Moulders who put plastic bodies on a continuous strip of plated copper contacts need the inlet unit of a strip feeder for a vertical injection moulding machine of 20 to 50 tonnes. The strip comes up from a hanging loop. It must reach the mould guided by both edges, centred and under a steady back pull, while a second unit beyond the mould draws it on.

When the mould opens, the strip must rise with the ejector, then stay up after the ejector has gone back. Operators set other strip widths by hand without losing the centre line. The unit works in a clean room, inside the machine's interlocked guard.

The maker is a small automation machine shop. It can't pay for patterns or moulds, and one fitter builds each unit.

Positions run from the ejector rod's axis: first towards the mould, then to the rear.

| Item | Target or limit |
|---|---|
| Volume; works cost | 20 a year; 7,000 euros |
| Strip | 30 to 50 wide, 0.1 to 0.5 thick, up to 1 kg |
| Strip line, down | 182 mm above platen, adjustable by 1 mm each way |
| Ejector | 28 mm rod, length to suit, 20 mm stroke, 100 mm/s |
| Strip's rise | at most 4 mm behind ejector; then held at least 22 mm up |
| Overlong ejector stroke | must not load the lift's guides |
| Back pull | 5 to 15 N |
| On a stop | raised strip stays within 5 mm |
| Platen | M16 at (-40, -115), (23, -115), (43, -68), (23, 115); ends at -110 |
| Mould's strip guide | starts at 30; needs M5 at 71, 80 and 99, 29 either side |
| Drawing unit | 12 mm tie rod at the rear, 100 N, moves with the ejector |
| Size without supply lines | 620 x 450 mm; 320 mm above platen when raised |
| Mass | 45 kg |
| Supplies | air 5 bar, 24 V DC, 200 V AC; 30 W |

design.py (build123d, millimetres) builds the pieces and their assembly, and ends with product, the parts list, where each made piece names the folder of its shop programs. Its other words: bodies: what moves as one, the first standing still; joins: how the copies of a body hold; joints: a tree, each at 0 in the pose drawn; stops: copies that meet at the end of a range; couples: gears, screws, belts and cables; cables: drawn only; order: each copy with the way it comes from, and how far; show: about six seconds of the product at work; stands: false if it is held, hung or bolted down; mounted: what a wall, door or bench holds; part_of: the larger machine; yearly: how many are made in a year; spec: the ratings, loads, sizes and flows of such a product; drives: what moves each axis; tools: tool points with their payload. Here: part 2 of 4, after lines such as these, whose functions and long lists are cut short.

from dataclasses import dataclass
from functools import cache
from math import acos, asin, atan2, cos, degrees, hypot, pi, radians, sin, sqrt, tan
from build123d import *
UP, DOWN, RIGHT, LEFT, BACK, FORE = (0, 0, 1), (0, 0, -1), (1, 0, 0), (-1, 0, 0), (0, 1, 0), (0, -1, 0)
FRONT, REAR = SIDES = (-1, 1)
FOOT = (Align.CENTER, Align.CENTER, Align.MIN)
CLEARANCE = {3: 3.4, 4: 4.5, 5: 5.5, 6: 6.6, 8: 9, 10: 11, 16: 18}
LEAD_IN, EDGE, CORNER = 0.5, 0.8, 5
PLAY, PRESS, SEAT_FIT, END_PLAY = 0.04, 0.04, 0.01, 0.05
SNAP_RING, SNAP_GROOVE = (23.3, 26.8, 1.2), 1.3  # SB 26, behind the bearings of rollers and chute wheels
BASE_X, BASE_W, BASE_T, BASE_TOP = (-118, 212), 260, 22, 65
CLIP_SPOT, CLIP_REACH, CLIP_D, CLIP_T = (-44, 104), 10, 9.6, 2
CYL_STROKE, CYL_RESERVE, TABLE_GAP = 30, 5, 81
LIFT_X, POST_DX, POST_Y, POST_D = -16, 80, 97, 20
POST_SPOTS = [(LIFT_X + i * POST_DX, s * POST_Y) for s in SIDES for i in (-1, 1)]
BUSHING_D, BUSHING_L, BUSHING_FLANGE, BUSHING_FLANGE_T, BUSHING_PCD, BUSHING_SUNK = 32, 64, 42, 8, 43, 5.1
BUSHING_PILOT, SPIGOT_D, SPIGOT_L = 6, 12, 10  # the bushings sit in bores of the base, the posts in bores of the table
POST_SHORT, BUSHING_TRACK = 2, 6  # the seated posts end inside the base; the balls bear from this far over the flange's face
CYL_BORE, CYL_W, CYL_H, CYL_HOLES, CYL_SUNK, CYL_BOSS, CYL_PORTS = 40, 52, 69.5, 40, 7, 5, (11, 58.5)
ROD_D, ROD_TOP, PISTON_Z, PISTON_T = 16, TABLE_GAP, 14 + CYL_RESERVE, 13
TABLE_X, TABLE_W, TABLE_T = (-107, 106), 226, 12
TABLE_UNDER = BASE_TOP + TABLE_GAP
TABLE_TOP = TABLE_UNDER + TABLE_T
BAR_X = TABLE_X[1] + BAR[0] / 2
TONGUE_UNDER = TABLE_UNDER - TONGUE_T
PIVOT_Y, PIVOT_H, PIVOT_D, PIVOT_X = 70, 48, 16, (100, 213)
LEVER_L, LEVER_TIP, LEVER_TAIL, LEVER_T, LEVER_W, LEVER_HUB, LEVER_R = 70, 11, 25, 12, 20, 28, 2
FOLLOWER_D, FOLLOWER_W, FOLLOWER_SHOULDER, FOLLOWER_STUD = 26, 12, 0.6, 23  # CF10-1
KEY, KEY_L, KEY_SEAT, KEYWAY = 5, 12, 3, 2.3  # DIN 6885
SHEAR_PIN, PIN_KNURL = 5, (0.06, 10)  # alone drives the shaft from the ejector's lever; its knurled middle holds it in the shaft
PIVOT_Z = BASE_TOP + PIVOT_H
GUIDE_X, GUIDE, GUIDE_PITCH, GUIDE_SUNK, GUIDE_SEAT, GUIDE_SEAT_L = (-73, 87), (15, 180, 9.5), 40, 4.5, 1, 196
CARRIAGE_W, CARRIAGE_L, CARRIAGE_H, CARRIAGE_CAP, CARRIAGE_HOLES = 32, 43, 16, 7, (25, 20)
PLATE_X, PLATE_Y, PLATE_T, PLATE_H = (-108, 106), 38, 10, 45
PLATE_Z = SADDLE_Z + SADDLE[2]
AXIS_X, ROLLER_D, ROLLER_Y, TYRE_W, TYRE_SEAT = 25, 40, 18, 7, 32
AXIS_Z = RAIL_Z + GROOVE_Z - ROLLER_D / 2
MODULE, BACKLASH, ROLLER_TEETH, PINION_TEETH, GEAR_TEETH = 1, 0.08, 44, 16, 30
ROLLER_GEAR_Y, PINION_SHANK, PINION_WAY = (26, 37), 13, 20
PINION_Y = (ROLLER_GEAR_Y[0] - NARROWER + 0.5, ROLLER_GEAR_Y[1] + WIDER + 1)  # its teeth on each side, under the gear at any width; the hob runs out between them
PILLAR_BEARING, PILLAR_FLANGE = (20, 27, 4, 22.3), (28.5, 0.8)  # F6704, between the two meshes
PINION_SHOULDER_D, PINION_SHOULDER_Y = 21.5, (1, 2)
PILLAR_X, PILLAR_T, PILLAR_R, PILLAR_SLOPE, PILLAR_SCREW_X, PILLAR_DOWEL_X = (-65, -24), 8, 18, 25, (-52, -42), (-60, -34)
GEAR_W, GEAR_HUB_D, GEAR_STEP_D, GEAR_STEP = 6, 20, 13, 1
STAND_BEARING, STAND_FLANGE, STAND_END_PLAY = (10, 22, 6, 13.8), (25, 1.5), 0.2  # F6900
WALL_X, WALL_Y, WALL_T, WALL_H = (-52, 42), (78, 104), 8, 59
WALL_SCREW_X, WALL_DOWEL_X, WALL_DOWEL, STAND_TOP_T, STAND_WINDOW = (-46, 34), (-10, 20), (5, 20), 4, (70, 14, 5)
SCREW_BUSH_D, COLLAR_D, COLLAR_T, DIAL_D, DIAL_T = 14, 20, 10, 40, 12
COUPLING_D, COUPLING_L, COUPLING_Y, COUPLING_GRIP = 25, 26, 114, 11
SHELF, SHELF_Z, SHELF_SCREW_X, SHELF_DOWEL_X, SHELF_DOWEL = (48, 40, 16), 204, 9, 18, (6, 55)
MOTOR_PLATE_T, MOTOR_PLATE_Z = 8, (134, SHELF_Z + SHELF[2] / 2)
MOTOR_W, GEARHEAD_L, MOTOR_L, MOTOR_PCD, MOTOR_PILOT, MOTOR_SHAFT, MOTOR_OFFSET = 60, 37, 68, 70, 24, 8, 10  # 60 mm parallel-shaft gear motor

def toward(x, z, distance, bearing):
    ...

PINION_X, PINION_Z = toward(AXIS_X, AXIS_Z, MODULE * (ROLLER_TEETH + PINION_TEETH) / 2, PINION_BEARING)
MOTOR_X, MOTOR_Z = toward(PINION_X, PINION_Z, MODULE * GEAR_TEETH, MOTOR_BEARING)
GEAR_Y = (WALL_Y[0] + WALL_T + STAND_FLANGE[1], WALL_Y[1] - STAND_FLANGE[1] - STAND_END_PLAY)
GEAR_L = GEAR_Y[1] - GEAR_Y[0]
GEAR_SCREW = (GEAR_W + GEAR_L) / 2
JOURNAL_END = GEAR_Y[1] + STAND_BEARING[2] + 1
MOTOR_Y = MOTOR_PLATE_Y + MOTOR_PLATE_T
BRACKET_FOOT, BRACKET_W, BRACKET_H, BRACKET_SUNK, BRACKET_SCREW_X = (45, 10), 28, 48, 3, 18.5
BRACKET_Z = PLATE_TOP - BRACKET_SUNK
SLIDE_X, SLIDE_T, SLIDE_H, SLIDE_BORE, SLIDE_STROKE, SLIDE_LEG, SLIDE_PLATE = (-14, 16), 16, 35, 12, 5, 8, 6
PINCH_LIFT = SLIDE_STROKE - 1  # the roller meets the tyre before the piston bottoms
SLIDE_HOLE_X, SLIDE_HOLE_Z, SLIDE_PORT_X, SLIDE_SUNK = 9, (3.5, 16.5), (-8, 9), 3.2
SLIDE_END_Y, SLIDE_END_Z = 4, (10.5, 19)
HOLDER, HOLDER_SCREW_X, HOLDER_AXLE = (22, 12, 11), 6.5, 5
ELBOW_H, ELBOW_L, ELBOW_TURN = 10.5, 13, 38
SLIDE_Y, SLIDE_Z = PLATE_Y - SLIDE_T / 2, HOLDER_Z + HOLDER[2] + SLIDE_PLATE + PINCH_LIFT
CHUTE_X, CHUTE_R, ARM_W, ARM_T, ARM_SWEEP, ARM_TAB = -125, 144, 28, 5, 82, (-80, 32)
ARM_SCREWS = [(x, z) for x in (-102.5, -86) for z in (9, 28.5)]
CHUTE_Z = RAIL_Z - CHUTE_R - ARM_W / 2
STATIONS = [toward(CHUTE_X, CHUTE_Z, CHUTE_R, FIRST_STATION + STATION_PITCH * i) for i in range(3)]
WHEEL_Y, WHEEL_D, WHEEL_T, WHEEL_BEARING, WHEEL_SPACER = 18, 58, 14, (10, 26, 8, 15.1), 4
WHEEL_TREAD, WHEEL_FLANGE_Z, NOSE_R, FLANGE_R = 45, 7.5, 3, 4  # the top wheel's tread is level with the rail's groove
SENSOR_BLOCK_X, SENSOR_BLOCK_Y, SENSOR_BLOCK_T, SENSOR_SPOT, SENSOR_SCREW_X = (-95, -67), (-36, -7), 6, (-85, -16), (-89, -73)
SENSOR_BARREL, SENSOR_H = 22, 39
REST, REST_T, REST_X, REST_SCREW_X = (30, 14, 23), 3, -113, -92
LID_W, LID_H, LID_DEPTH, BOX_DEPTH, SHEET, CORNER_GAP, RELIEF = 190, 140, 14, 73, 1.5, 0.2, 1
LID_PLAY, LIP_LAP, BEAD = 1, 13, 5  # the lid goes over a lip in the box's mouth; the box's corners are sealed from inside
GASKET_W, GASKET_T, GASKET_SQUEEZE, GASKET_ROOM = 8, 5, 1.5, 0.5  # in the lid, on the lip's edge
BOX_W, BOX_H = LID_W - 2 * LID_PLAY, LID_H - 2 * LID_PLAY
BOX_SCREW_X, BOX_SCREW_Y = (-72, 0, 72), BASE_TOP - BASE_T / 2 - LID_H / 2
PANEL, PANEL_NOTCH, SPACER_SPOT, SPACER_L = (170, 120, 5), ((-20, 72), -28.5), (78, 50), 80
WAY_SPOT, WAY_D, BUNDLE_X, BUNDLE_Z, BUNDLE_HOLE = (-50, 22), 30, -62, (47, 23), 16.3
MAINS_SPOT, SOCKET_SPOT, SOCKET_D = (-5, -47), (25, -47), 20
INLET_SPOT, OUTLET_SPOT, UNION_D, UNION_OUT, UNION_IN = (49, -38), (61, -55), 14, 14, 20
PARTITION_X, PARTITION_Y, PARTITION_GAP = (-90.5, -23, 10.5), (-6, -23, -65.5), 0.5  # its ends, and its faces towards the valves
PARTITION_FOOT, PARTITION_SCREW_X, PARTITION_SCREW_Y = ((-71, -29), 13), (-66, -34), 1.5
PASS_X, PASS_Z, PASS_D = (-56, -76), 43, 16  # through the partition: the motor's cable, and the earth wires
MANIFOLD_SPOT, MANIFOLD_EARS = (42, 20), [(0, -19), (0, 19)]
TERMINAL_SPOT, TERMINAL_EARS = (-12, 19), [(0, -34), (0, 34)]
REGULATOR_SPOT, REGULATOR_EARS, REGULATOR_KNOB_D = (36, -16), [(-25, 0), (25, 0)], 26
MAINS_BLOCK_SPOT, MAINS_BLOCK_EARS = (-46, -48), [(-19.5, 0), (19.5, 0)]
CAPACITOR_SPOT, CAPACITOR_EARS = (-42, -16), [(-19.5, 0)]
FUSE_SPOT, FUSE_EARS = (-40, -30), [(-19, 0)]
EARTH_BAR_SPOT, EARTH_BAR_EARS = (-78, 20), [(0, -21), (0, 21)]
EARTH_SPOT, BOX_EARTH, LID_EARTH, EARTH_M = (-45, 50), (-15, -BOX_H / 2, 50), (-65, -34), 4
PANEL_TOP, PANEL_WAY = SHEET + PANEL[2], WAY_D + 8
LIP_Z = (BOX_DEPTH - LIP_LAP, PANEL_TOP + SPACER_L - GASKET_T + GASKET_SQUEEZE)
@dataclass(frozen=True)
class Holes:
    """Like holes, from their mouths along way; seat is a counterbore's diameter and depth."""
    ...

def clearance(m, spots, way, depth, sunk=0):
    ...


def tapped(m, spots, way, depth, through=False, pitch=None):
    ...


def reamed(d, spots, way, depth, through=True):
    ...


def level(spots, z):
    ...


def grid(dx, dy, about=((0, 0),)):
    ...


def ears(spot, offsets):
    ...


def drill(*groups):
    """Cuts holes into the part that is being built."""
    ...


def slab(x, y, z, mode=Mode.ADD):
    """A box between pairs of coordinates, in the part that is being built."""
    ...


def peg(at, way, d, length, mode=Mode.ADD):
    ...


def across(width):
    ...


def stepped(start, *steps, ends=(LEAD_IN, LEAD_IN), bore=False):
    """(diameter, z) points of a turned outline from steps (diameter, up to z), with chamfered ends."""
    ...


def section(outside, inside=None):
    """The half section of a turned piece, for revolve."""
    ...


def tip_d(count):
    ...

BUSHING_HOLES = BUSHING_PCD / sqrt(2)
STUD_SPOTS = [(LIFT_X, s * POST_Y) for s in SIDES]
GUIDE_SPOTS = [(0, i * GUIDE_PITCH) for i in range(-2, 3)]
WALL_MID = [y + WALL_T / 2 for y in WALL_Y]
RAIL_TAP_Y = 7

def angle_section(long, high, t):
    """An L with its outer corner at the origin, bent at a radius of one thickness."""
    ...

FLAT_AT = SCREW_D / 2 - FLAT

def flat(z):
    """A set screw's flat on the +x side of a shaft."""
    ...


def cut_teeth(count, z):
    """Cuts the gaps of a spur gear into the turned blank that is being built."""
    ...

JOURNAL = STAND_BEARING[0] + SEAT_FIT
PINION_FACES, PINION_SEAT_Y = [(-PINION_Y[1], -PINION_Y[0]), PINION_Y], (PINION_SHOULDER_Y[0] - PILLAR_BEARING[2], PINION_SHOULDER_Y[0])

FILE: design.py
PINION = (stepped(-PINION_Y[1], (tip_d(PINION_TEETH), -PINION_Y[0]), (PINION_SHANK, PINION_SEAT_Y[0]), (PILLAR_BEARING[0] + SEAT_FIT, PINION_SEAT_Y[1]),
                  (PINION_SHOULDER_D, PINION_SHOULDER_Y[1]), (PINION_SHANK, PINION_Y[0]), (tip_d(PINION_TEETH), PINION_Y[1]))
          + stepped(PINION_Y[1], (PINION_SHANK, GEAR_Y[0]), (JOURNAL, JOURNAL_END), ends=(0, LEAD_IN)))
INPUT_SHAFT = stepped(GEAR_Y[0] - STAND_BEARING[2] - 1, (JOURNAL, COUPLING_Y + COUPLING_GRIP))
GEAR_FLAT = GEAR_Y[0] + GEAR_SCREW


def make_pinion_shaft():
    """Its long teeth stay in mesh with both rollers at any width. It runs in the pillar and the rear wall, and passes the front wall freely."""
    with BuildPart() as shaft:
        revolve(section(PINION), Axis.Z)
        for face in PINION_FACES:
            cut_teeth(PINION_TEETH, face)
        flat(GEAR_FLAT)
    return shaft.part


PILLAR_AXIS = (PINION_X, PINION_Z - TABLE_TOP)
PILLAR_RECESS = reamed(PILLAR_FLANGE[0] + 0.5, [(PILLAR_AXIS[0], PILLAR_T / 2, PILLAR_AXIS[1])], FORE, PILLAR_T / 2 - PINION_SEAT_Y[1] + PILLAR_FLANGE[1], through=False)
PILLAR_HOLES = [
    reamed(PILLAR_BEARING[1], PILLAR_RECESS.spots, FORE, PILLAR_T),  # the outer ring slips in
    tapped(4, [(x, 0, 0) for x in PILLAR_SCREW_X], UP, 10),
    reamed(WALL_DOWEL[0], [(x, 0, 0) for x in PILLAR_DOWEL_X], UP, WALL_DOWEL[1] - TABLE_T + 1.5, through=False),
]


def make_pinion_pillar():
    """Stands on the centre line between the rollers; its foot lies beside the recess for the rod's button."""
    (x, z), (back, front) = PILLAR_AXIS, PILLAR_X
    low, high = z - PILLAR_R, z + PILLAR_R
    with BuildPart() as pillar:
        with BuildSketch(Plane.XZ) as outline:
            with BuildLine():
                Polyline((x, high), (back + PILLAR_SLOPE, high), (back, high - PILLAR_SLOPE), (back, 0), (front, 0), (front, low), (x, low))
                ThreePointArc((x, low), (x + PILLAR_R, z), (x, high))
            make_face()
            fillet(outline.vertices().sort_by_distance((front, low, 0))[0], 6.5)
        extrude(amount=PILLAR_T / 2, both=True)
        drill(PILLAR_RECESS, *PILLAR_HOLES)
    return pillar.part


def make_input_shaft():
    with BuildPart() as shaft:
        revolve(section(INPUT_SHAFT), Axis.Z)
        flat(GEAR_FLAT)
    return shaft.part


GEAR_FACE = (GEAR_STEP, GEAR_STEP + GEAR_W)
GEAR_BORE = STAND_BEARING[0] + 0.05
GEAR = (stepped(0, (GEAR_STEP_D, GEAR_FACE[0]), (tip_d(GEAR_TEETH), GEAR_FACE[1]), (GEAR_HUB_D, GEAR_L - GEAR_STEP), (GEAR_STEP_D, GEAR_L), ends=(0, 0)),
        stepped(0, (GEAR_BORE, GEAR_L), ends=(0.3, 0.3), bore=True))
GEAR_TAP = tapped(4, [(GEAR_HUB_D / 2, 0, GEAR_SCREW)], LEFT, GEAR_HUB_D / 2, through=True)


def make_gear():
    with BuildPart() as gear:
        revolve(section(*GEAR), Axis.Z)
        cut_teeth(GEAR_TEETH, GEAR_FACE)
        drill(GEAR_TAP)
    return gear.part


def shelf_spots(dx, y, about=(0, 0)):
    return [(about[0] + i * dx, y, about[1]) for i in (-1, 1)]


SHELF_ON_WALL = (MOTOR_X, SHELF_Z - TABLE_TOP)
WALL_HOLES = [
    reamed(STAND_BEARING[1], [(PINION_X, WALL_T, PINION_Z - TABLE_TOP), (MOTOR_X, WALL_T, MOTOR_Z - TABLE_TOP)], FORE, WALL_T),  # the outer rings slip in
    reamed(SCREW_BUSH_D, [(AXIS_X, WALL_T, AXIS_Z - TABLE_TOP)], FORE, WALL_T),
    reamed(SHELF_DOWEL[0], shelf_spots(SHELF_DOWEL_X, WALL_T, SHELF_ON_WALL), FORE, WALL_T),
    tapped(5, shelf_spots(SHELF_SCREW_X, WALL_T, SHELF_ON_WALL), FORE, WALL_T, through=True),
    tapped(4, [(x, WALL_T / 2, 0) for x in WALL_SCREW_X], UP, 10),
    reamed(WALL_DOWEL[0], [(x, WALL_T / 2, 0) for x in WALL_DOWEL_X], UP, WALL_DOWEL[1] - TABLE_T + 1.5, through=False),
    tapped(3, [(x + 2 * (x > 0), WALL_T / 2, WALL_H) for x in WALL_SCREW_X], DOWN, 5.5),
]


def make_stand_wall():
    with BuildPart() as wall:
        slab(WALL_X, (0, WALL_T), (0, WALL_H))
        drill(*WALL_HOLES)
    return wall.part


STAND_W, STAND_Y = WALL_Y[1] + WALL_T - WALL_Y[0], sum(WALL_MID) / 2
STAND_TOP_SCREWS = clearance(3, [(x, y - STAND_Y, STAND_TOP_T) for y in WALL_MID for x, _, _ in WALL_HOLES[-1].spots], DOWN, STAND_TOP_T)


def make_stand_top():
    """Its window lets a key reach the gears' set screws, and a brush grease their teeth."""
    with BuildPart() as top:
        with BuildSketch():
            with Locations((sum(WALL_X) / 2, 0)):
                Rectangle(WALL_X[1] - WALL_X[0], STAND_W)
                RectangleRounded(*STAND_WINDOW, mode=Mode.SUBTRACT)
        extrude(amount=STAND_TOP_T)
        drill(STAND_TOP_SCREWS)
    return top.part


SHELF_DOWELS = reamed(SHELF_DOWEL[0], shelf_spots(SHELF_DOWEL_X, SHELF[1]), FORE, SHELF[1])
SHELF_HOLES = [SHELF_DOWELS, clearance(5, shelf_spots(SHELF_SCREW_X, SHELF[1]), FORE, SHELF[1])]


def make_motor_shelf():
    """Stands out from the rear wall over the coupling; its two dowels line the motor's plate up with the input shaft's bearings."""
    with BuildPart() as shelf:
        slab(across(SHELF[0]), (0, SHELF[1]), across(SHELF[2]))
        drill(*SHELF_HOLES)
    return shelf.part


MOTOR_MIDDLE = (0, MOTOR_OFFSET)  # its y points down: the shaft lies above the middle of the frame
MOTOR_SPOTS = grid(MOTOR_PCD / sqrt(2), MOTOR_PCD / sqrt(2), [MOTOR_MIDDLE])
SHELF_SCREWS = clearance(5, shelf_spots(SHELF_SCREW_X, MOTOR_PLATE_T, (0, SHELF_Z)), FORE, MOTOR_PLATE_T)
MOTOR_SCREWS = clearance(4, [(x, 0, MOTOR_Z - y) for x, y in MOTOR_SPOTS], BACK, MOTOR_PLATE_T)
MOTOR_PLATE_HOLES = [
    SHELF_SCREWS, MOTOR_SCREWS,
    reamed(MOTOR_PILOT, [(0, MOTOR_PLATE_T, MOTOR_Z)], FORE, MOTOR_PLATE_T),  # 60 mm motor frame
    reamed(SHELF_DOWEL[0], shelf_spots(SHELF_DOWEL_X, MOTOR_PLATE_T, (0, SHELF_Z)), FORE, MOTOR_PLATE_T),
]


def make_motor_plate():
    with BuildPart() as mount:
        slab(across(MOTOR_W), (0, MOTOR_PLATE_T), MOTOR_PLATE_Z)
        drill(*MOTOR_PLATE_HOLES)
    return mount.part


# ---------------------------------------------------------------- pinch units, sensor and chute

BRACKET_SCREWS = clearance(4, [(i * BRACKET_SCREW_X, 0, BRACKET_FOOT[1]) for i in (-1, 1)], DOWN, BRACKET_FOOT[1])
SLIDE_SPOTS = [(i * SLIDE_HOLE_X, z) for i in (-1, 1) for z in SLIDE_HOLE_Z]
BRACKET_HOLES = [BRACKET_SCREWS, tapped(3, [(x, PLATE_T / 2, SLIDE_Z - BRACKET_Z + z) for x, z in SLIDE_SPOTS], FORE, PLATE_T, through=True)]


def make_pinch_bracket():
    with BuildPart() as bracket:
        Box(BRACKET_FOOT[0], PLATE_T, BRACKET_FOOT[1], align=FOOT)
        Box(BRACKET_W, PLATE_T, BRACKET_H, align=FOOT)
        drill(*BRACKET_HOLES)
    return bracket.part


HOLDER_SCREWS = clearance(3, [(i * HOLDER_SCREW_X, 0, 0) for i in (-1, 1)], UP, HOLDER[2], 3.5)
HOLDER_HOLES = [HOLDER_SCREWS, tapped(4, [(0, HOLDER[1] / 2, HOLDER_AXLE)], FORE, HOLDER[1], through=True)]


def make_roller_holder():
    with BuildPart() as holder:
        Box(*HOLDER, align=FOOT)
        drill(*HOLDER_HOLES)
    return holder.part


SENSOR_SCREWS = clearance(3, [(x, RAIL_TAP_Y - PLATE_Y, SENSOR_BLOCK_T) for x in SENSOR_SCREW_X], DOWN, SENSOR_BLOCK_T, 3.2)
SENSOR_TAP = tapped(8, level([SENSOR_SPOT], SENSOR_BLOCK_T), DOWN, SENSOR_BLOCK_T, through=True, pitch=1)
SENSOR_BLOCK_HOLES = [SENSOR_SCREWS, SENSOR_TAP]


def make_sensor_block():
    (x0, x1), (y0, y1) = SENSOR_BLOCK_X, SENSOR_BLOCK_Y
    with BuildPart() as block:
        with BuildSketch():
            Polygon((x0, y0), (x1, y0), (x1, y0 + 13), (x1 - 11, y1), (x0, y1), align=None)
        extrude(amount=SENSOR_BLOCK_T)
        drill(*SENSOR_BLOCK_HOLES)
    return block.part


REST_SCREW = clearance(3, [(REST_SCREW_X - REST_X, 0, REST_T)], DOWN, REST_T)
REST_R = 4


def make_bundle_rest():
    """Its upright leg keeps the rear bundle off the strip."""
    with BuildPart() as bracket:
        extrude(Plane.XZ * angle_section(REST[0], REST[2], REST_T), REST[1] / 2, both=True)
        fillet(bracket.edges().filter_by(Axis.X).group_by(Axis.Z)[-1], REST_R)
        drill(REST_SCREW)
    return bracket.part


ARM_SCREW_HOLES = clearance(4, [(x - CHUTE_X, PLATE_Z + z - CHUTE_Z, ARM_T) for x, z in ARM_SCREWS], DOWN, ARM_T)
ARM_AXLES = Holes("drilled", 10.2, [(x - CHUTE_X, z - CHUTE_Z, ARM_T) for x, z in STATIONS], DOWN, ARM_T)


def make_chute_arm():
    """Its origin is the centre of its arc."""
    outer, inner, tab = CHUTE_R + ARM_W / 2, CHUTE_R - ARM_W / 2, (PLATE_X[0] - CHUTE_X, ARM_TAB[0] - CHUTE_X)
    with BuildPart() as arm:
        with BuildSketch() as outline:
            with BuildLine():
                rims = [CenterArc((0, 0), r, 90, ARM_SWEEP) for r in (outer, inner)]
                Line(rims[0] @ 1, rims[1] @ 1)
                Polyline((0, inner), (tab[0], inner), (tab[0], outer - ARM_TAB[1]), (tab[1], outer - ARM_TAB[1]), (tab[1], outer), (0, outer))
            make_face()
            fillet(outline.vertices().sort_by(Axis.Y)[:2], 4)
        extrude(amount=ARM_T)
        drill(ARM_SCREW_HOLES, ARM_AXLES)
    return arm.part


WHEEL_SEAT = WHEEL_T + 1 - WHEEL_SPACER
WHEEL_FIT, WHEEL_BEARING_Z = WHEEL_BEARING[1] - 2 * PRESS, WHEEL_SEAT - WHEEL_BEARING[2]
WHEEL_BORE = stepped(0, (WHEEL_FIT, WHEEL_BEARING_Z - SNAP_GROOVE), (SNAP_RING[1], WHEEL_BEARING_Z), (WHEEL_FIT, WHEEL_SEAT), (WHEEL_BEARING[1] - 4, WHEEL_T),
                     ends=(LEAD_IN, 0), bore=True)
WHEEL = [(WHEEL_TREAD - 2 * NOSE_R, 0), (WHEEL_TREAD, NOSE_R), (WHEEL_TREAD, WHEEL_FLANGE_Z), (WHEEL_D - 2 * FLANGE_R, WHEEL_FLANGE_Z),
         (WHEEL_D, WHEEL_FLANGE_Z + FLANGE_R), (WHEEL_D, WHEEL_T - 1), (WHEEL_D - 2, WHEEL_T)]


def make_chute_wheel():
    """The strip's edge rides on its tread, half a millimetre from the flange."""
    with BuildPart() as wheel:
        with BuildSketch(Plane.XZ):
            with BuildLine():
                points = [(d / 2, z) for d, z in WHEEL + WHEEL_BORE[::-1]]
                RadiusArc(*points[0:2], -NOSE_R)
                Polyline(*points[1:4])
                RadiusArc(*points[3:5], -FLANGE_R)
                Polyline(*points[4:], points[0])
            make_face()
        revolve(axis=Axis.Z)
    return wheel.part


WHEEL_SPACER_RING = stepped(0, (15, WHEEL_SPACER), ends=(0.3, 0.3)), stepped(0, (10.2, WHEEL_SPACER), ends=(0, 0))


def make_wheel_spacer():
    with BuildPart() as spacer:
        revolve(section(*WHEEL_SPACER_RING), Axis.Z)
    return spacer.part


# ---------------------------------------------------------------- valve box

def tray(long, high, depth):
    """A floor on z = 0 with four folded sides, in the part that is being built; the long sides cover the short ones."""
    bend = 2 * SHEET
    slab(across(long - 2 * bend), across(high - 2 * bend), (0, SHEET))
    for turn, reach, width, full in [(90 * k, *((high, long, long) if k % 2 else (long, high, high - 2 * (SHEET + CORNER_GAP)))) for k in range(4)]:
        side = Rot(0, 0, turn + 180) * Pos(-reach / 2, 0, 0)
        extrude(side * (Plane.XZ * angle_section(2 * bend, bend + RELIEF, SHEET)), width / 2 - bend, both=True)
        with Locations(side * Pos(SHEET / 2, 0, bend + RELIEF)):
            Box(SHEET, full, depth - bend - RELIEF, align=FOOT)


SPACER_SPOTS = grid(2 * SPACER_SPOT[0], 2 * SPACER_SPOT[1])
BOX_SCREW_SPOTS = [(x, BOX_SCREW_Y) for x in BOX_SCREW_X]
GLAND_SPOTS = [(BUNDLE_X, BOX_H / 2, z) for z in BUNDLE_Z]
BOX_FLOOR_HOLES = [(CLEARANCE[6], BOX_SCREW_SPOTS), (WAY_D, [WAY_SPOT]), (SOCKET_D + 0.3, [MAINS_SPOT, SOCKET_SPOT]), (UNION_D + 0.3, [INLET_SPOT, OUTLET_SPOT])]


def make_box():
    with BuildPart() as box:
        tray(BOX_W, BOX_H, BOX_DEPTH)
        drill(*[Holes("cut", d, level(spots, 0), UP, SHEET) for d, spots in BOX_FLOOR_HOLES])
        drill(Holes("cut", BUNDLE_HOLE, GLAND_SPOTS, FORE, SHEET), Holes("cut", EARTH_M, [BOX_EARTH], BACK, SHEET))
    return box.part


LIP = (BOX_W - 2 * SHEET, LIP_Z[1] - LIP_Z[0], BOX_H / 2 - SHEET - CORNER_GAP / 2)


def make_box_lip():
    """One of two halves that line the box's mouth; they meet at its upright sides."""
    with BuildPart() as lip:
        extrude(Pos(-LIP[0] / 2, 0, 0) * (Plane.XZ * angle_section(LIP[0] / 2, LIP[2], SHEET)), LIP[1] / 2, both=True)
        mirror(about=Plane.YZ)
    return lip.part


KNOB_HOLE, KNOB_SPOT = REGULATOR_KNOB_D + 6, (REGULATOR_SPOT[0], -REGULATOR_SPOT[1])
LID_SCREWS = clearance(4, level(SPACER_SPOTS, 0), UP, SHEET)
LID_HOLES = [LID_SCREWS, Holes("cut", EARTH_M, level([LID_EARTH], 0), UP, SHEET),
             Holes("cut", KNOB_HOLE, level([KNOB_SPOT], 0), UP, SHEET)]  # the pinch force is set and read from outside


def make_lid():
    with BuildPart() as lid:
        tray(LID_W, LID_H, LID_DEPTH)
        drill(*LID_HOLES)
    return lid.part


GASKET = (LID_W - 2 * (SHEET + GASKET_ROOM), LID_H - 2 * (SHEET + GASKET_ROOM))
GASKET_HOLE = (GASKET[0] - 2 * GASKET_W, GASKET[1] - 2 * GASKET_W)


def make_lid_gasket():
    """Self-adhesive, oil-proof closed-cell sponge; the lid's spacers set its squeeze."""
    with BuildPart() as gasket:
        with BuildSketch():
            RectangleRounded(*GASKET, 2)
            RectangleRounded(*GASKET_HOLE, 2, mode=Mode.SUBTRACT)
        extrude(amount=GASKET_T)
    return gasket.part


PARTITION_Z = [PARTITION_Y[0] - y for y in PARTITION_Y]
PARTITION_H, PARTITION_SKIRT = SPACER_L - PARTITION_GAP, (PARTITION_Y[0] - PANEL_NOTCH[1] + PARTITION_GAP, PARTITION_GAP - PANEL[2])
PARTITION_NOTCH = (-GASKET_HOLE[0] / 2 + PARTITION_GAP, PARTITION_H - GASKET_T, PARTITION_Y[0] + GASKET_HOLE[1] / 2 - PARTITION_GAP)
PARTITION_SCREWS = clearance(4, [(x, SHEET, PARTITION_Y[0] - PARTITION_SCREW_Y) for x in PARTITION_SCREW_X], FORE, SHEET)
PASSES = Holes("cut", PASS_D, [(x, PASS_Z - PANEL_TOP, 0) for x in PASS_X], UP, SHEET)


def make_partition():
    """Walls the 200 V parts off from the valves, from panel to lid. Its y points away from the panel, and its z down."""
    (x0, x1, x2), (_, z1, z2), ((left, right), reach), t = PARTITION_X, PARTITION_Z, PARTITION_FOOT, SHEET
    with BuildPart() as wall:
        with BuildSketch(Plane.XZ) as steps:
            Polygon((x0, 0), (x1, 0), (x1, z1), (x2, z1), (x2, z2), (x2 - t, z2), (x2 - t, z1 + t), (x1 - t, z1 + t), (x1 - t, t), (x0, t), align=None)
            for radius, corners in ((2 * t, [(x1, 0), (x1 - t, z1 + t), (x2, z1)]), (t, [(x1 - t, t), (x1, z1), (x2 - t, z1 + t)])):
                fillet([steps.vertices().sort_by_distance((*corner, 0))[0] for corner in corners], radius)
        extrude(amount=PARTITION_H, dir=BACK)
        slab((x2 - t, x2), (PARTITION_SKIRT[1], 0), (PARTITION_SKIRT[0], z2))
        slab((x0, PARTITION_NOTCH[0]), (PARTITION_NOTCH[1], PARTITION_H), (0, t), Mode.SUBTRACT)
        slab((x2 - t, x2), (PARTITION_NOTCH[1], PARTITION_H), (PARTITION_NOTCH[2], z2), Mode.SUBTRACT)
        slab((left - t, right + t), (0, 2 * t + RELIEF), (0, t), Mode.SUBTRACT)
        extrude(Plane((left, 0, t), x_dir=DOWN, z_dir=RIGHT) * angle_section(reach + t, 2 * t + RELIEF, t), right - left, dir=RIGHT)
        drill(PARTITION_SCREWS, PASSES)
    return wall.part


UNIT_SCREW_SPOTS = [*ears(MANIFOLD_SPOT, MANIFOLD_EARS), *ears(TERMINAL_SPOT, TERMINAL_EARS), *ears(REGULATOR_SPOT, REGULATOR_EARS),
                    *ears(CAPACITOR_SPOT, CAPACITOR_EARS), *ears(FUSE_SPOT, FUSE_EARS), *ears(MAINS_BLOCK_SPOT, MAINS_BLOCK_EARS), *ears(EARTH_BAR_SPOT, EARTH_BAR_EARS)]
BOX_SCREWS = clearance(6, level(BOX_SCREW_SPOTS, PANEL[2]), DOWN, PANEL[2])
PANEL_TAPS = tapped(4, level(SPACER_SPOTS + UNIT_SCREW_SPOTS + [EARTH_SPOT] + [(x, PARTITION_SCREW_Y) for x in PARTITION_SCREW_X], PANEL[2]), DOWN, PANEL[2], through=True)


def make_panel():
    (left, right), top = PANEL_NOTCH
    with BuildPart() as panel:
        with BuildSketch() as outline:
            Rectangle(*PANEL[:2])
            with Locations((left, top)):
                Rectangle(right - left, PANEL[1], align=(Align.MIN, Align.MAX), mode=Mode.SUBTRACT)
            fillet(outline.vertices(), 3)
            with Locations(WAY_SPOT):
                Circle(PANEL_WAY / 2, mode=Mode.SUBTRACT)
        extrude(amount=PANEL[2])
        drill(BOX_SCREWS, PANEL_TAPS)
    return panel.part


# ---------------------------------------------------------------- bought: fasteners and bearings

CAP_HEAD = {3: (5.5, 2.5), 4: (7, 3), 5: (8.5, 4), 6: (10, 5), 8: (13, 6)}
NUT = {4: (7, 3.2), 8: (13, 4), 10: (16, 8.4), 16: (24, 14.8)}
WASHER = {4: (4.3, 9, 0.8), 6: (6.4, 12, 1.6), 8: (8.4, 16, 1.6), 10: (10.5, 20, 2), 16: (17, 30, 3)}
SPRING_WASHER = {3: (3.1, 6.2, 0.8), 4: (4.1, 7.6, 0.9), 6: (6.1, 11.8, 1.6)}  # DIN 127, pressed flat
CAP_SCREWS = {
    "Bushing screw": (5, 12), "Cylinder screw": (5, 75), "Block screw": (6, 30), "Clamp screw": (6, 25), "Post screw": (6, 20), "Fork screw": (4, 12),
    "Guide screw": (3, 10), "Saddle screw": (3, 10), "Plate screw": (4, 12), "Bar screw": (6, 35), "Tongue screw": (6, 25), "Pad screw": (8, 16),
    "Rail screw": (4, 12), "Foot screw": (4, 10), "Lock screw": (6, 16), "Flange screw": (3, 10), "Wall screw": (4, 16), "Top screw": (3, 8),
    "Shelf screw": (5, 55), "Motor screw": (4, 16), "Bracket screw": (4, 16), "Slide screw": (3, 20), "Holder screw": (3, 12), "Pinch axle": (4, 16),
    "Sensor screw": (3, 8), "Rest screw": (3, 8), "Arm screw": (4, 12), "Box screw": (6, 20), "Clip screw": (5, 10), "Pillar screw": (4, 16),
}
SET_SCREWS = {"Knob screw": 12, "Inner collar screw": 5, "Outer collar screw": 12, "Gear screw": 5}
PAN_SCREW_L, PARTITION_SCREW_L, EAR_T = 8, 6, 3.5


def hexagon(flats, z, mode=Mode.ADD):
    """A hexagon prism between two heights, in the part that is being built."""
    extrude(Face(Wire.make_polygon([(*toward(0, 0, flats / sqrt(3), 60 * k), z[0]) for k in range(6)])), z[1] - z[0], dir=UP, mode=mode)


def hexagon_head(flats, height):
    hexagon(flats, (0, height))
    revolve(section(stepped(0, (flats * 1.16, height), ends=(min(flats * 0.08, height / 4),) * 2)), Axis.Z, mode=Mode.INTERSECT)


def shank(m, length):
    revolve(section(stepped(-length, (m, 0), ends=(min(0.12 * m, 0.6), 0))), Axis.Z)


@cache
def cap_head(m):
    with BuildPart() as head:
        revolve(section(stepped(0, (CAP_HEAD[m][0], m), ends=(0, 0.09 * m))), Axis.Z)
        hexagon(CAP_HEAD[m][1], (0.45 * m, m), Mode.SUBTRACT)
    return head.part


@cache
def cap_screw(m, length):
    head = cap_head(m)
    with BuildPart() as screw:
        add(head)
        shank(m, length)
    return screw.part


def screw(name):
    return cap_screw(*CAP_SCREWS[name])


@cache
def round_head_screw(m, length, head_d, head_h, key):
    with BuildPart() as screw:
        with BuildSketch(Plane.XZ):
            with BuildLine():
                Polyline((head_d / 5, head_h), (0, head_h), (0, 0), (head_d / 2, 0), (head_d / 2, head_h / 6))
                RadiusArc((head_d / 2, head_h / 6), (head_d / 5, head_h), -head_d / 2)
            make_face()
        revolve(axis=Axis.Z)
        hexagon(key, (0.4 * head_h, head_h), Mode.SUBTRACT)
        shank(m, length)
    return screw.part


@cache
def set_screw(length):
    with BuildPart() as screw:
        shank(4, length)
        hexagon(2, (-2, 0), Mode.SUBTRACT)
    return screw.part


def hexagon_bolt(m, length, head):
    with BuildPart() as bolt:
        hexagon_head(*head)
        shank(m, length)
    return bolt.part


@cache
def nut(m, flats=None, height=None):
    flats, height = (flats, height) if flats else NUT[m]
    with BuildPart() as hexagon_nut:
        hexagon_head(flats, height)
        peg((0, 0, 0), UP, m, height, Mode.SUBTRACT)
    return hexagon_nut.part


@cache
def ring(bore, outside, width):
    with BuildPart() as tube:
        Cylinder(outside / 2, width, align=FOOT)
        Cylinder(bore / 2, width, align=FOOT, mode=Mode.SUBTRACT)
    return tube.part


def inner_ring(bearing):
    return ring(bearing[0], bearing[3], bearing[2])


@cache
def outer_ring(bearing, outside=None, flange=None):
    """With its shields; a flange lies at z = 0."""
    _, d, width, race = bearing
    steps = [flange, (d, width)] if flange else [(outside or d, width)]
    with BuildPart() as outer:
        revolve(section(stepped(0, *steps, ends=(0.3, 0.3)), [(d - 2.5, 0), (d - 2.5, 0.3), (race + 0.1, 0.3), (race + 0.1, width - 0.3), (d - 2.5, width - 0.3), (d - 2.5, width)]), Axis.Z)
    return outer.part


@cache
def circlip(bore, outside, thickness, gap=None):
    with BuildPart() as clip:
        add(ring(bore, outside, thickness))
        slab((0, outside), across(gap or outside / 4), (0, thickness), Mode.SUBTRACT)
    return clip.part

def spring_washer(m):
    return circlip(*SPRING_WASHER[m], gap=0.5)


@cache
def dowel(d, length, pull=0):
    """pull is the thread in its lower end, by which it is drawn out."""
    with BuildPart() as pin:
        revolve(section(stepped(0, (d, length), ends=(d / 10, d / 10))), Axis.Z)
        if pull:
            peg((0, 0, 0), UP, pull, 2 * pull, Mode.SUBTRACT)
    return pin.part


def shear_pin():
    proud, length = PIN_KNURL
    with BuildPart() as pin:
        revolve(section(stepped(0, (SHEAR_PIN, (LEVER_HUB - length) / 2), (SHEAR_PIN + proud, (LEVER_HUB + length) / 2), (SHEAR_PIN, LEVER_HUB), ends=(0.3, 0.3))), Axis.Z)
    return pin.part


def key(length):
    with BuildPart() as bar:
        with BuildSketch():
            SlotOverall(length, KEY)
        extrude(amount=KEY)
    return bar.part


# ---------------------------------------------------------------- bought: guides, cylinders and drive

BUSHING_SCREWS = Holes("drilled", CLEARANCE[5], level(grid(BUSHING_HOLES, BUSHING_HOLES), BUSHING_FLANGE_T), DOWN, BUSHING_FLANGE_T, seat=(9, BUSHING_SUNK))
SEAL_D, SEAL_T, SEAL_LIP = 29, 2, 0.5


def ball_bushing():
    with BuildPart() as bushing:
        with BuildSketch():
            Rectangle(BUSHING_FLANGE, BUSHING_FLANGE)
            Circle(27, mode=Mode.INTERSECT)
        extrude(amount=BUSHING_FLANGE_T)
        revolve(section(stepped(-BUSHING_PILOT, (BUSHING_D - PLAY, 0), (BUSHING_D, BUSHING_L))), Axis.Z)
        drill(Holes("drilled", POST_D + PLAY, [(0, 0, BUSHING_L)], DOWN, BUSHING_L + BUSHING_PILOT, seat=(SEAL_D, SEAL_T)), BUSHING_SCREWS)
        peg((0, 0, -BUSHING_PILOT), UP, POST_D + 1, BUSHING_PILOT + BUSHING_TRACK, Mode.SUBTRACT)
    return bushing.part


CYL_SCREWS = Holes("drilled", CLEARANCE[5], level(grid(CYL_HOLES, CYL_HOLES), CYL_H), DOWN, CYL_H, seat=(9, CYL_SUNK))
PORT_D, PORT_L, AIR_WAY, CYL_SWITCH_X, SWITCH_D, SWITCH_L = 9.7, 6, 3.5, (-6, 10), 4, 22


def cylinder_body():
    with BuildPart() as body:
        with BuildSketch():
            RectangleRounded(CYL_W, CYL_W, 4)
            with Locations((-CYL_W / 2, 0)):
                Rectangle(2 * CYL_BOSS, 19)
            for turn in (0, 90, 180):
                with Locations(*[Rot(0, 0, turn) * Pos(x, 2.5 - CYL_W / 2) for x in (*CYL_SWITCH_X, -11)]):
                    Circle(SWITCH_D / 2, mode=Mode.SUBTRACT)
                    Rectangle(2.5, 3, align=(Align.CENTER, Align.MAX), mode=Mode.SUBTRACT)
        extrude(amount=CYL_H)
        peg((0, 0, PISTON_Z - CYL_RESERVE), UP, CYL_BORE, PISTON_T + CYL_STROKE, Mode.SUBTRACT)
        peg((0, 0, PISTON_Z), UP, ROD_D + PLAY, CYL_H, Mode.SUBTRACT)
        peg((0, 0, CYL_PORTS[0] - 2), UP, CYL_BORE - 8, CYL_PORTS[1] - CYL_PORTS[0] + 4, Mode.SUBTRACT)
        drill(CYL_SCREWS, Holes("drilled", AIR_WAY, [(-CYL_W / 2 - CYL_BOSS, 0, z) for z in CYL_PORTS], RIGHT, CYL_W / 2, seat=(PORT_D, PORT_L + 1)))
    return body.part


def cylinder_rod():
    with BuildPart() as rod:
        revolve(section(stepped(PISTON_Z, (CYL_BORE - 0.1, PISTON_Z + PISTON_T), (ROD_D, ROD_TOP))), Axis.Z)
        peg((0, 0, ROD_TOP), DOWN, 8, 13, Mode.SUBTRACT)
    return rod.part


def auto_switch():
    with BuildPart() as switch:
        Cylinder(SWITCH_D / 2, SWITCH_L, align=FOOT)
    return switch.part


CONTROLLER_H, CONTROLLER_L, PILOT_Y, PUSH_IN, BLEED_BUTTON, BREATHER_H = 12, 22, -11, 12, (7, 4), 6


def speed_controller(tube, pilot=False, stem=False):
    """Its thread, or a stem that plugs in like a tube, points to -z; its tube, and a pilot check valve's second one, leave along +x."""
    foot, reach = (tube, PUSH_IN) if stem else (PORT_D, PORT_L)
    with BuildPart() as controller:
        hexagon(12, (0, 5))
        revolve(section(stepped(-reach, (foot, 5), (14, 19), (5, 25), (9, 29), ends=(0.3, LEAD_IN))), Axis.Z)
        peg((0, 0, CONTROLLER_H), RIGHT, 11.5, CONTROLLER_L)
        if pilot:
            peg((-5, PILOT_Y, CONTROLLER_H), RIGHT, 12, CONTROLLER_L + 5)
            peg((-5, PILOT_Y, CONTROLLER_H), LEFT, *BLEED_BUTTON)
            peg((CONTROLLER_L, PILOT_Y, CONTROLLER_H), LEFT, 4, PUSH_IN, Mode.SUBTRACT)
        peg((0, 0, CONTROLLER_H + AIR_WAY), DOWN, AIR_WAY + 0.5, CONTROLLER_H + AIR_WAY + reach, Mode.SUBTRACT)
        drill(Holes("drilled", AIR_WAY, [(CONTROLLER_L, 0, CONTROLLER_H)], LEFT, CONTROLLER_L, seat=(tube, PUSH_IN)))
    return controller.part


def breather():
    with BuildPart() as body:
        hexagon_head(13, BREATHER_H)
        shank(PORT_D, PORT_L)
        drill(Holes("drilled", 5, [(0, 0, BREATHER_H)], DOWN, BREATHER_H + PORT_L, seat=(10, 2)))
    return body.part


def follower_stud():
    """Its shoulder bears on z = 0, and its thread points to -z."""
    top = FOLLOWER_SHOULDER + FOLLOWER_W
    with BuildPart() as stud:
        revolve(section(stepped(-FOLLOWER_STUD, (10, 0), (21, FOLLOWER_SHOULDER), (16, top - 2), (21, top + 0.2))), Axis.Z)
        hexagon(5, (top - 4, top + 1), Mode.SUBTRACT)
    return stud.part


def follower_ring():
    z = (FOLLOWER_SHOULDER + 0.1, FOLLOWER_SHOULDER + FOLLOWER_W)
    with BuildPart() as roller:
        revolve(section(stepped(z[0], (FOLLOWER_D, z[1])), stepped(z[0], (16.05, z[1] - 2.1), (21.2, z[1]), ends=(0, 0))), Axis.Z)
    return roller.part


GUIDE_SCREWS = Holes("drilled", 3.5, level(GUIDE_SPOTS, GUIDE[2]), DOWN, GUIDE[2], seat=(6, GUIDE_SUNK))


def guide_section(play):
    """The rail's section with its two ball grooves."""
    w, h = GUIDE[0] / 2 + play, GUIDE[2] + play
    half = [(w, 0), (w, 5.5 - play), (w - 1, 6.5), (w, 7.5 + play), (w, h)]
    return Face(Wire.make_polygon([(x, 0, z) for x, z in half + [(-x, z) for x, z in half[::-1]]]))


def guide_rail():
    with BuildPart() as bar:
        extrude(guide_section(0), GUIDE[1] / 2, both=True)
        for end in bar.faces().filter_by(Plane.XZ):
            chamfer(end.edges(), 0.3)
        drill(GUIDE_SCREWS)
    return bar.part


CARRIAGE_TAPS = Holes("drilled", 3, level(grid(*CARRIAGE_HOLES), CARRIAGE_H), DOWN, 4.5, through=False)
CARRIAGE_BODY = CARRIAGE_L - 2 * CARRIAGE_CAP
RIVET_D, RIVET_HEAD, RIVET_GRIP = 2, (3.6, 1.2), 2.5
CAP_RIVETS = Holes("drilled", RIVET_D, [(i * 12, CARRIAGE_CAP, 12) for i in (-1, 1)], FORE, CARRIAGE_CAP, seat=RIVET_HEAD)


def carriage():
    with BuildPart() as block:
        slab(across(CARRIAGE_W), across(CARRIAGE_BODY), (3.5, CARRIAGE_H))
        extrude(guide_section(PLAY), CARRIAGE_L, both=True, mode=Mode.SUBTRACT)
        drill(CARRIAGE_TAPS, *[Holes("drilled", RIVET_D, [(x, s * CARRIAGE_BODY / 2, z) for x, _, z in CAP_RIVETS.spots], (0, -s, 0), RIVET_GRIP) for s in SIDES])
    return block.part


def carriage_cap():
    with BuildPart() as cap:
        slab(across(CARRIAGE_W - 0.6), (0, CARRIAGE_CAP), (3.5, CARRIAGE_H - 0.5))
        extrude(guide_section(0.15), CARRIAGE_L, both=True, mode=Mode.SUBTRACT)
        drill(CAP_RIVETS)
    return cap.part


def cap_rivet():
    with BuildPart() as rivet:
        revolve(section(stepped(RIVET_HEAD[1] - CARRIAGE_CAP - RIVET_GRIP, (RIVET_D, 0), (RIVET_HEAD[0], RIVET_HEAD[1] + 0.2), ends=(0, 0.4))), Axis.Z)
    return rivet.part


MOTOR_END, MOTOR_CAP, MOTOR_LEAD_Z = GEARHEAD_L + MOTOR_L, 8, GEARHEAD_L + 14
MOTOR_TAPS = tapped(4, level(MOTOR_SPOTS, 0), UP, 10)
MOTOR_LUG_TOP, MOTOR_EARTH = MOTOR_END - 3, (0, MOTOR_OFFSET + MOTOR_W / 2 - 4)


def gear_motor():
    """Its mounting face lies on z = 0, and its shaft points to -z; the heads are those of the screws of its gearhead, end cap and earth."""
    gearhead_screw, end_screw = cap_head(4), cap_head(3)
    with BuildPart() as motor:
        with BuildSketch(Plane((*MOTOR_MIDDLE, 0))):
            RectangleRounded(MOTOR_W, MOTOR_W, 5)
        extrude(amount=MOTOR_END)
        chamfer(motor.edges().group_by(Axis.Z)[-1], 1.5)
        for start, end in ((GEARHEAD_L, MOTOR_END - MOTOR_CAP), (MOTOR_LUG_TOP, MOTOR_END)):
            with BuildSketch(Plane((*MOTOR_MIDDLE, start))):
                with Locations(*grid(MOTOR_W, MOTOR_W)):
                    RectangleRounded(22, 22, 5)
            extrude(amount=end - start, mode=Mode.SUBTRACT)
        for z in (GEARHEAD_L - 7, GEARHEAD_L + 36, MOTOR_END - MOTOR_CAP - 0.6):
            with BuildSketch(Plane((*MOTOR_MIDDLE, z))):
                Rectangle(MOTOR_W + 2, MOTOR_W + 2)
                RectangleRounded(MOTOR_W - 1, MOTOR_W - 1, 4.5, mode=Mode.SUBTRACT)
            extrude(amount=0.6, mode=Mode.SUBTRACT)
        peg((*MOTOR_MIDDLE, MOTOR_END), UP, MOTOR_W - 15, 1)
        for head, spots in ((gearhead_screw, level(MOTOR_SPOTS, GEARHEAD_L)), (end_screw, level(MOTOR_SPOTS, MOTOR_LUG_TOP) + level([MOTOR_EARTH], MOTOR_END))):
            with Locations(*spots):
                add(head)
        peg((0, 0, 0), DOWN, MOTOR_PILOT - PLAY, 3)
        peg((-MOTOR_W / 2, MOTOR_OFFSET, MOTOR_LEAD_Z), LEFT, 11, 6)
        peg((0, 0, -3), UP, MOTOR_SHAFT + PLAY, 25, Mode.SUBTRACT)
        drill(MOTOR_TAPS)
    return motor.part


def motor_shaft():
    with BuildPart() as shaft:
        revolve(section(stepped(COUPLING_Y + COUPLING_L - COUPLING_GRIP - MOTOR_Y, (MOTOR_SHAFT, 21.9))), Axis.Z)
    return shaft.part


def coupling():
    with BuildPart() as hub:
        revolve(section(stepped(0, (COUPLING_D, COUPLING_L)), stepped(0, (JOURNAL, COUPLING_L / 2), (MOTOR_SHAFT, COUPLING_L), bore=True)), Axis.Z)
        for k in range(4):
            with Locations(Pos(0, 0, 9.5 + 2.2 * k) * Rot(0, 0, 90 * k)):
                slab(across(COUPLING_D), (-6.5, COUPLING_D), (0, 0.8), Mode.SUBTRACT)
        drill(Holes("drilled", 5, [(8.5, COUPLING_D / 2, z) for z in (4, COUPLING_L - 4)], FORE, 7))
    return hub.part


SLIDE_PISTON = (12, 20)


def slide_body():
    with BuildPart() as body:
        slab(SLIDE_X, across(SLIDE_T), (0, SLIDE_H))
        for s in SIDES:
            slab((-2, 4), (s * SLIDE_T / 2, s * (SLIDE_T / 2 - 1.5)), (0, SLIDE_H), Mode.SUBTRACT)
            drill(Holes("drilled", CLEARANCE[3], [(x, s * SLIDE_T / 2, z) for x, z in SLIDE_SPOTS], (0, -s, 0), SLIDE_T / 2, seat=(6, SLIDE_SUNK)),
                  Holes("drilled", 3, [(x, s * SLIDE_T / 2, SLIDE_H - 8) for x in SLIDE_PORT_X], (0, -s, 0), 0.8))
        peg((0, 0, SLIDE_PISTON[1] + PINCH_LIFT), DOWN, SLIDE_BORE, SLIDE_PISTON[1] - SLIDE_PISTON[0] + SLIDE_STROKE, Mode.SUBTRACT)
        peg((0, 0, 0), UP, 6 + PLAY, SLIDE_PISTON[0], Mode.SUBTRACT)
        drill(Holes("drilled", 5, [(x, 0, SLIDE_H) for x in SLIDE_PORT_X], DOWN, 4.5),
              Holes("drilled", 2.5, [(SLIDE_X[1], s * SLIDE_END_Y, z) for s in SIDES for z in SLIDE_END_Z], LEFT, 3))
    return body.part


SLIDE_UNDER = -PINCH_LIFT - SLIDE_PLATE
SLIDE_TAPS = Holes("drilled", 3, [(i * HOLDER_SCREW_X, 0, SLIDE_UNDER) for i in (-1, 1)], UP, SLIDE_PLATE)


def slide_table():
    with BuildPart() as table:
        slab((SLIDE_X[0] - SLIDE_LEG, SLIDE_X[1]), across(HOLDER[1]), (SLIDE_UNDER, -PINCH_LIFT))
        slab((SLIDE_X[0] - SLIDE_LEG, SLIDE_X[0] - PLAY), across(HOLDER[1]), (SLIDE_UNDER, SLIDE_H - 6))
        revolve(section(stepped(-PINCH_LIFT, (6, SLIDE_PISTON[0]), (SLIDE_BORE - 0.1, SLIDE_PISTON[1]), ends=(0, 0))), Axis.Z)
        drill(SLIDE_TAPS)
    return table.part


def slide_switch():
    with BuildPart() as switch:
        Box(4, 2.5, 16, align=(Align.CENTER, Align.MIN, Align.MIN))
    return switch.part


def elbow_stud():
    with BuildPart() as stud:
        hexagon_head(7, 6)
        shank(5, 3.5)
    return stud.part


def elbow():
    """Its tube leaves along +x."""
    with BuildPart() as body:
        revolve(section(stepped(6, (8, ELBOW_H + 4.5), ends=(0, 2))), Axis.Z)
        peg((0, 0, ELBOW_H), RIGHT, 8.6, ELBOW_L - 2)
        peg((0, 0, ELBOW_H), RIGHT, 7, ELBOW_L)
    return body.part


def sensor_barrel():
    with BuildPart() as barrel:
        revolve(section(stepped(0, (8, SENSOR_BARREL))), Axis.Z)
    return barrel.part


def sensor_head():
    with BuildPart() as head:
        revolve(section([(6, SENSOR_BARREL), (8, SENSOR_H - 6), (10, SENSOR_H - 2), (16, SENSOR_H - 2), (16, SENSOR_H)]), Axis.Z)
    return head.part


# ---------------------------------------------------------------- bought: in the box

def eared(size, spots, reach=4.5):
    """A housing on z = 0 with flat screw ears, in the part that is being built."""
    Box(*size, align=FOOT)
    for x, y in spots:
        slab((min(x, 0) - reach, max(x, 0) + reach), (min(y, 0) - reach, max(y, 0) + reach), (0, EAR_T))
    drill(clearance(4, level(spots, EAR_T), DOWN, EAR_T))


MANIFOLD, SUPPLY_PORT, EXHAUST_PORT, VALVE_Y, VALVE_PORT_X, VALVE_H, NIPPLE = (64, 28, 15), (27, -7), (27, 7), (-6, 6), (-13, 1), 15, 7
REGULATOR, REGULATOR_PORT_X = (40, 22, 20), 15
VALVE_TAP = Holes("drilled", 5, [(VALVE_PORT_X[1], 0, VALVE_H)], DOWN, 4.5, through=False)
REGULATOR_TAP = Holes("drilled", 5, [(-REGULATOR_PORT_X, 0, REGULATOR[2])], DOWN, 4.5, through=False)
BRANCH_Z, BRANCH_L = (10, 20), 14


def manifold():
    with BuildPart() as block:
        eared(MANIFOLD, MANIFOLD_EARS)
        for port in (SUPPLY_PORT, EXHAUST_PORT):
            peg((*port, MANIFOLD[2]), UP, 9.5, NIPPLE)
    return block.part


def valve():
    with BuildPart() as body:
        slab((-20, 22), across(10), (0, VALVE_H))
        slab((22, 42), across(10), (2, VALVE_H + NIPPLE))
        peg((VALVE_PORT_X[0], 0, VALVE_H), UP, 9.5, NIPPLE)
        drill(VALVE_TAP)
    return body.part


def port_elbow(outlets):
    """Its tubes leave along +x, at these heights."""
    with BuildPart() as body:
        hexagon(8, (0, 4))
        shank(5, 3.5)
        revolve(section(stepped(4, (9.5, outlets[-1] + 5), ends=(0, 1))), Axis.Z)
        for z in outlets:
            peg((0, 0, z), RIGHT, 8.6, BRANCH_L)
    return body.part


@dataclass(frozen=True)
class Terminals:
    """Its poles lie along y; the clamps of one pole lie along x, and are one conductor."""
    spot: tuple
    ears: list
    size: tuple
    poles: int
    pitch: float
    clamps: int
    clamp_pitch: float
    mouth: tuple


SIGNALS = Terminals(TERMINAL_SPOT, TERMINAL_EARS, (20, 58, 16), 16, 3.5, 2, 11, (7, 2.6))
MAINS = Terminals(MAINS_BLOCK_SPOT, MAINS_BLOCK_EARS, (29, 24, 16), 3, 7.5, 3, 9, (5, 3))
EARTH_BAR = Terminals(EARTH_BAR_SPOT, EARTH_BAR_EARS, (9, 32, 10), 5, 6, 1, 0, (4, 4))  # all five are one bar
FUSE, CAPACITOR, REGULATOR_KNOB_Z = (26, 11, 16), (30, 15, 24), (66, SPACER_L + 12)


def terminal_block(kind):
    with BuildPart() as block:
        eared(kind.size, kind.ears)
        with Locations((0, 0, kind.size[2] - 5)):
            with GridLocations(kind.clamp_pitch, kind.pitch, kind.clamps, kind.poles):
                Box(*kind.mouth, 5, align=FOOT, mode=Mode.SUBTRACT)
    return block.part


def regulator():
    """Its knob has the gauge in its end, and stands out through the lid."""
    with BuildPart() as body:
        eared(REGULATOR, REGULATOR_EARS)
        revolve(section(stepped(REGULATOR[2], (18, REGULATOR_KNOB_Z[0]), (REGULATOR_KNOB_D, REGULATOR_KNOB_Z[1]), ends=(0, 1.5))), Axis.Z)
        peg((0, 0, REGULATOR_KNOB_Z[1]), DOWN, REGULATOR_KNOB_D - 6, 1, Mode.SUBTRACT)
        peg((REGULATOR_PORT_X, 0, REGULATOR[2]), UP, 9, NIPPLE)
        drill(REGULATOR_TAP)
    return body.part


def fuse_holder():
    with BuildPart() as holder:
        eared(FUSE, FUSE_EARS)
        slab(across(FUSE[0] - 8), across(FUSE[1] - 3), (FUSE[2], FUSE[2] + 4))  # the fuse's carrier pulls out upwards
    return holder.part


def capacitor():
    with BuildPart() as can:
        eared(CAPACITOR, CAPACITOR_EARS)
    return can.part


SPACER_STUD = 4.5


def lid_spacer():
    with BuildPart() as pillar:
        hexagon(7, (0, SPACER_L))
        shank(4, SPACER_STUD)
        peg((0, 0, SPACER_L), DOWN, 4, 10, Mode.SUBTRACT)
    return pillar.part


LUG_REACH = 12.5


def earth_lug():
    with BuildPart() as lug:
        add(ring(4.3, 8, EAR_T))
        peg((-LUG_REACH, 0, EAR_T / 2), RIGHT, 3, 9)
    return lug.part


def earth_stud():
    # A self-clinching stud: its ribbed head is pressed flush into the sheet from outside, and is drawn as a part of the sheet
    with BuildPart() as stud:
        revolve(section(stepped(0, (EARTH_M, 10), ends=(0, 0.45))), Axis.Z)
    return stud.part


GLAND_M, GLAND_THREAD, GLAND_H, BUNDLE_D = 16, 8, 25, 9


def gland():
    with BuildPart() as body:
        hexagon(19, (0, 3.5))
        revolve(section(stepped(-GLAND_THREAD, (GLAND_M, 0), (15.2, 5.5), (21.2, GLAND_H), ends=(0, 3))), Axis.Z)
        peg((0, 0, GLAND_H), DOWN, BUNDLE_D, GLAND_H + GLAND_THREAD, Mode.SUBTRACT)
    return body.part


def cable_clip():
    """The cable passes along y."""
    with BuildPart() as clip:
        slab((-CLIP_REACH, 5.5), across(11), (0, CLIP_T))
        peg((-CLIP_REACH, -5.5, CLIP_D / 2), BACK, CLIP_D, 11)
        peg((-CLIP_REACH, -5.5, CLIP_D / 2), BACK, 7, 11, Mode.SUBTRACT)
        drill(clearance(5, [(0, 0, CLIP_T)], DOWN, CLIP_T))
    return clip.part


def grommet(hole, ways=None):
    """Open, or shut round the lines that pass it."""
    with BuildPart() as rubber:
        revolve(section(stepped(-1.5, (hole + 3, 0), (hole, SHEET), (hole + 3, SHEET + 1.5), ends=(0.7, 0.7))), Axis.Z)
        for x, y, d in ways or [(0, 0, hole - 6)]:
            peg((x, y, -1.5), UP, d, SHEET + 3, Mode.SUBTRACT)
    return rubber.part


def corner_seal():
    """Its origin is the box's inner corner. It fills the bends' relief, covers the sides' seam, and plugs the corner behind the lip."""
    bend = 2 * SHEET
    with BuildPart() as bead:
        slab(across(bend), across(bend), (0, bend + RELIEF))
        fillet([edge for axis in (Axis.X, Axis.Y) for edge in bead.edges().filter_by(axis).sort_by_distance((-bend, -bend, 0))[:1]], SHEET)
        with BuildSketch(Plane.XY.offset(bend)):
            Polygon((0, 0), (BEAD, 0), (0, BEAD), align=None)
        extrude(amount=LIP_Z[0] - bend)
        with BuildSketch(Plane.XY.offset(LIP_Z[0])):
            Rectangle(bend, bend, align=Align.MIN)
            with Locations((bend, bend)):
                Circle(bend, mode=Mode.SUBTRACT)
        extrude(amount=LIP_LAP)
    return bead.part


def bulkhead(socket=False):
    """Its collar lies under z = 0, outside the box; socket draws its inside, where a stem plugs in."""
    with BuildPart() as body:
        revolve(section(stepped(-UNION_OUT, (UNION_D - 2, -3), (UNION_D + 4, 0), (UNION_D, UNION_IN))), Axis.Z)
        if socket:
            drill(Holes("drilled", 4.5, [(0, 0, -UNION_OUT)], UP, UNION_OUT + UNION_IN, seat=(6, PUSH_IN)))
    return body.part


FILTER_D, FILTER_L, FILTER_SLOT_Z = 16, 32, (10, 16, 22)


def exhaust_filter():
    """Its stem points to -z, and plugs in like a tube."""
    with BuildPart() as body:
        revolve(section(stepped(-PUSH_IN, (6, 2), (FILTER_D, FILTER_L), ends=(0.3, 2))), Axis.Z)
        peg((0, 0, -PUSH_IN), UP, 4.5, PUSH_IN + FILTER_SLOT_Z[-1] + 4, Mode.SUBTRACT)
        with Locations(*[(0, 0, z) for z in FILTER_SLOT_Z]):
            Box(FILTER_D, 6, 2, mode=Mode.SUBTRACT)
    return body.part


PLUG_L, CORD_D = 44, 7


def connector():
    """A panel socket with its plug, which lies under z = 0, outside the box: coupling ring, shell, and the nut of its cord grip."""
    with BuildPart() as body:
        revolve(section(stepped(-PLUG_L, (13, 8 - PLUG_L), (SOCKET_D - 2, -14), (SOCKET_D + 2, -3), (SOCKET_D + 4, 0), (SOCKET_D, 14), ends=(1.5, LEAD_IN))), Axis.Z)
        peg((0, 0, -PLUG_L), UP, CORD_D, PLUG_L - 16, Mode.SUBTRACT)
    return body.part


# ---------------------------------------------------------------- places

def along(origin, axis, x_dir=None):
    return Plane(origin, x_dir=x_dir, z_dir=axis).location


def shaft_at(x, y, z, s=REAR, bearing=0):
    """z points to that side, and x along the bearing, from +x towards +z."""
    return along((x, y, z), (0, s, 0), (cos(radians(bearing)), 0, sin(radians(bearing))))


def outward(s, x, y, z):
    """For a piece whose +y points away from the strip."""
    return Pos(x, s * y, z) * Rot(0, 0, 90 - 90 * s)


def lever_at(x, angle):
    return along((x, PIVOT_Y, PIVOT_Z), RIGHT, FORE) * Rot(0, 0, angle)


def heads(holes, *places, over=0):
    """Where the screws of these holes seat, on a piece at each place."""
    sunk = (holes.seat[1] if holes.seat else 0) - over
    return [place * along(Vector(spot) + Vector(holes.way) * sunk, -Vector(holes.way)) for place in places for spot in holes.spots]


def set_in(place, z, name):
    """A set screw with its tip on the flat."""
    return place * along((FLAT_AT + SET_SCREWS[name], 0, z), RIGHT)


TURNED = Rot(180, 0, 0)
AT_TABLE, AT_TONGUE, AT_BAR = Pos(0, 0, TABLE_UNDER), Pos(0, 0, TONGUE_UNDER), Pos(BAR_X, 0, TABLE_UNDER)
AT_BUSHINGS = [Pos(x, y, BASE_TOP) for x, y in POST_SPOTS]
AT_STUDS = [Pos(x, y, BASE_TOP) for x, y in STUD_SPOTS]
AT_CYLINDER = Pos(LIFT_X, 0, BASE_TOP)
AT_CHECK, AT_BREATHER = [AT_CYLINDER * along((-CYL_W / 2 - CYL_BOSS, 0, z), LEFT, BACK) for z in CYL_PORTS]
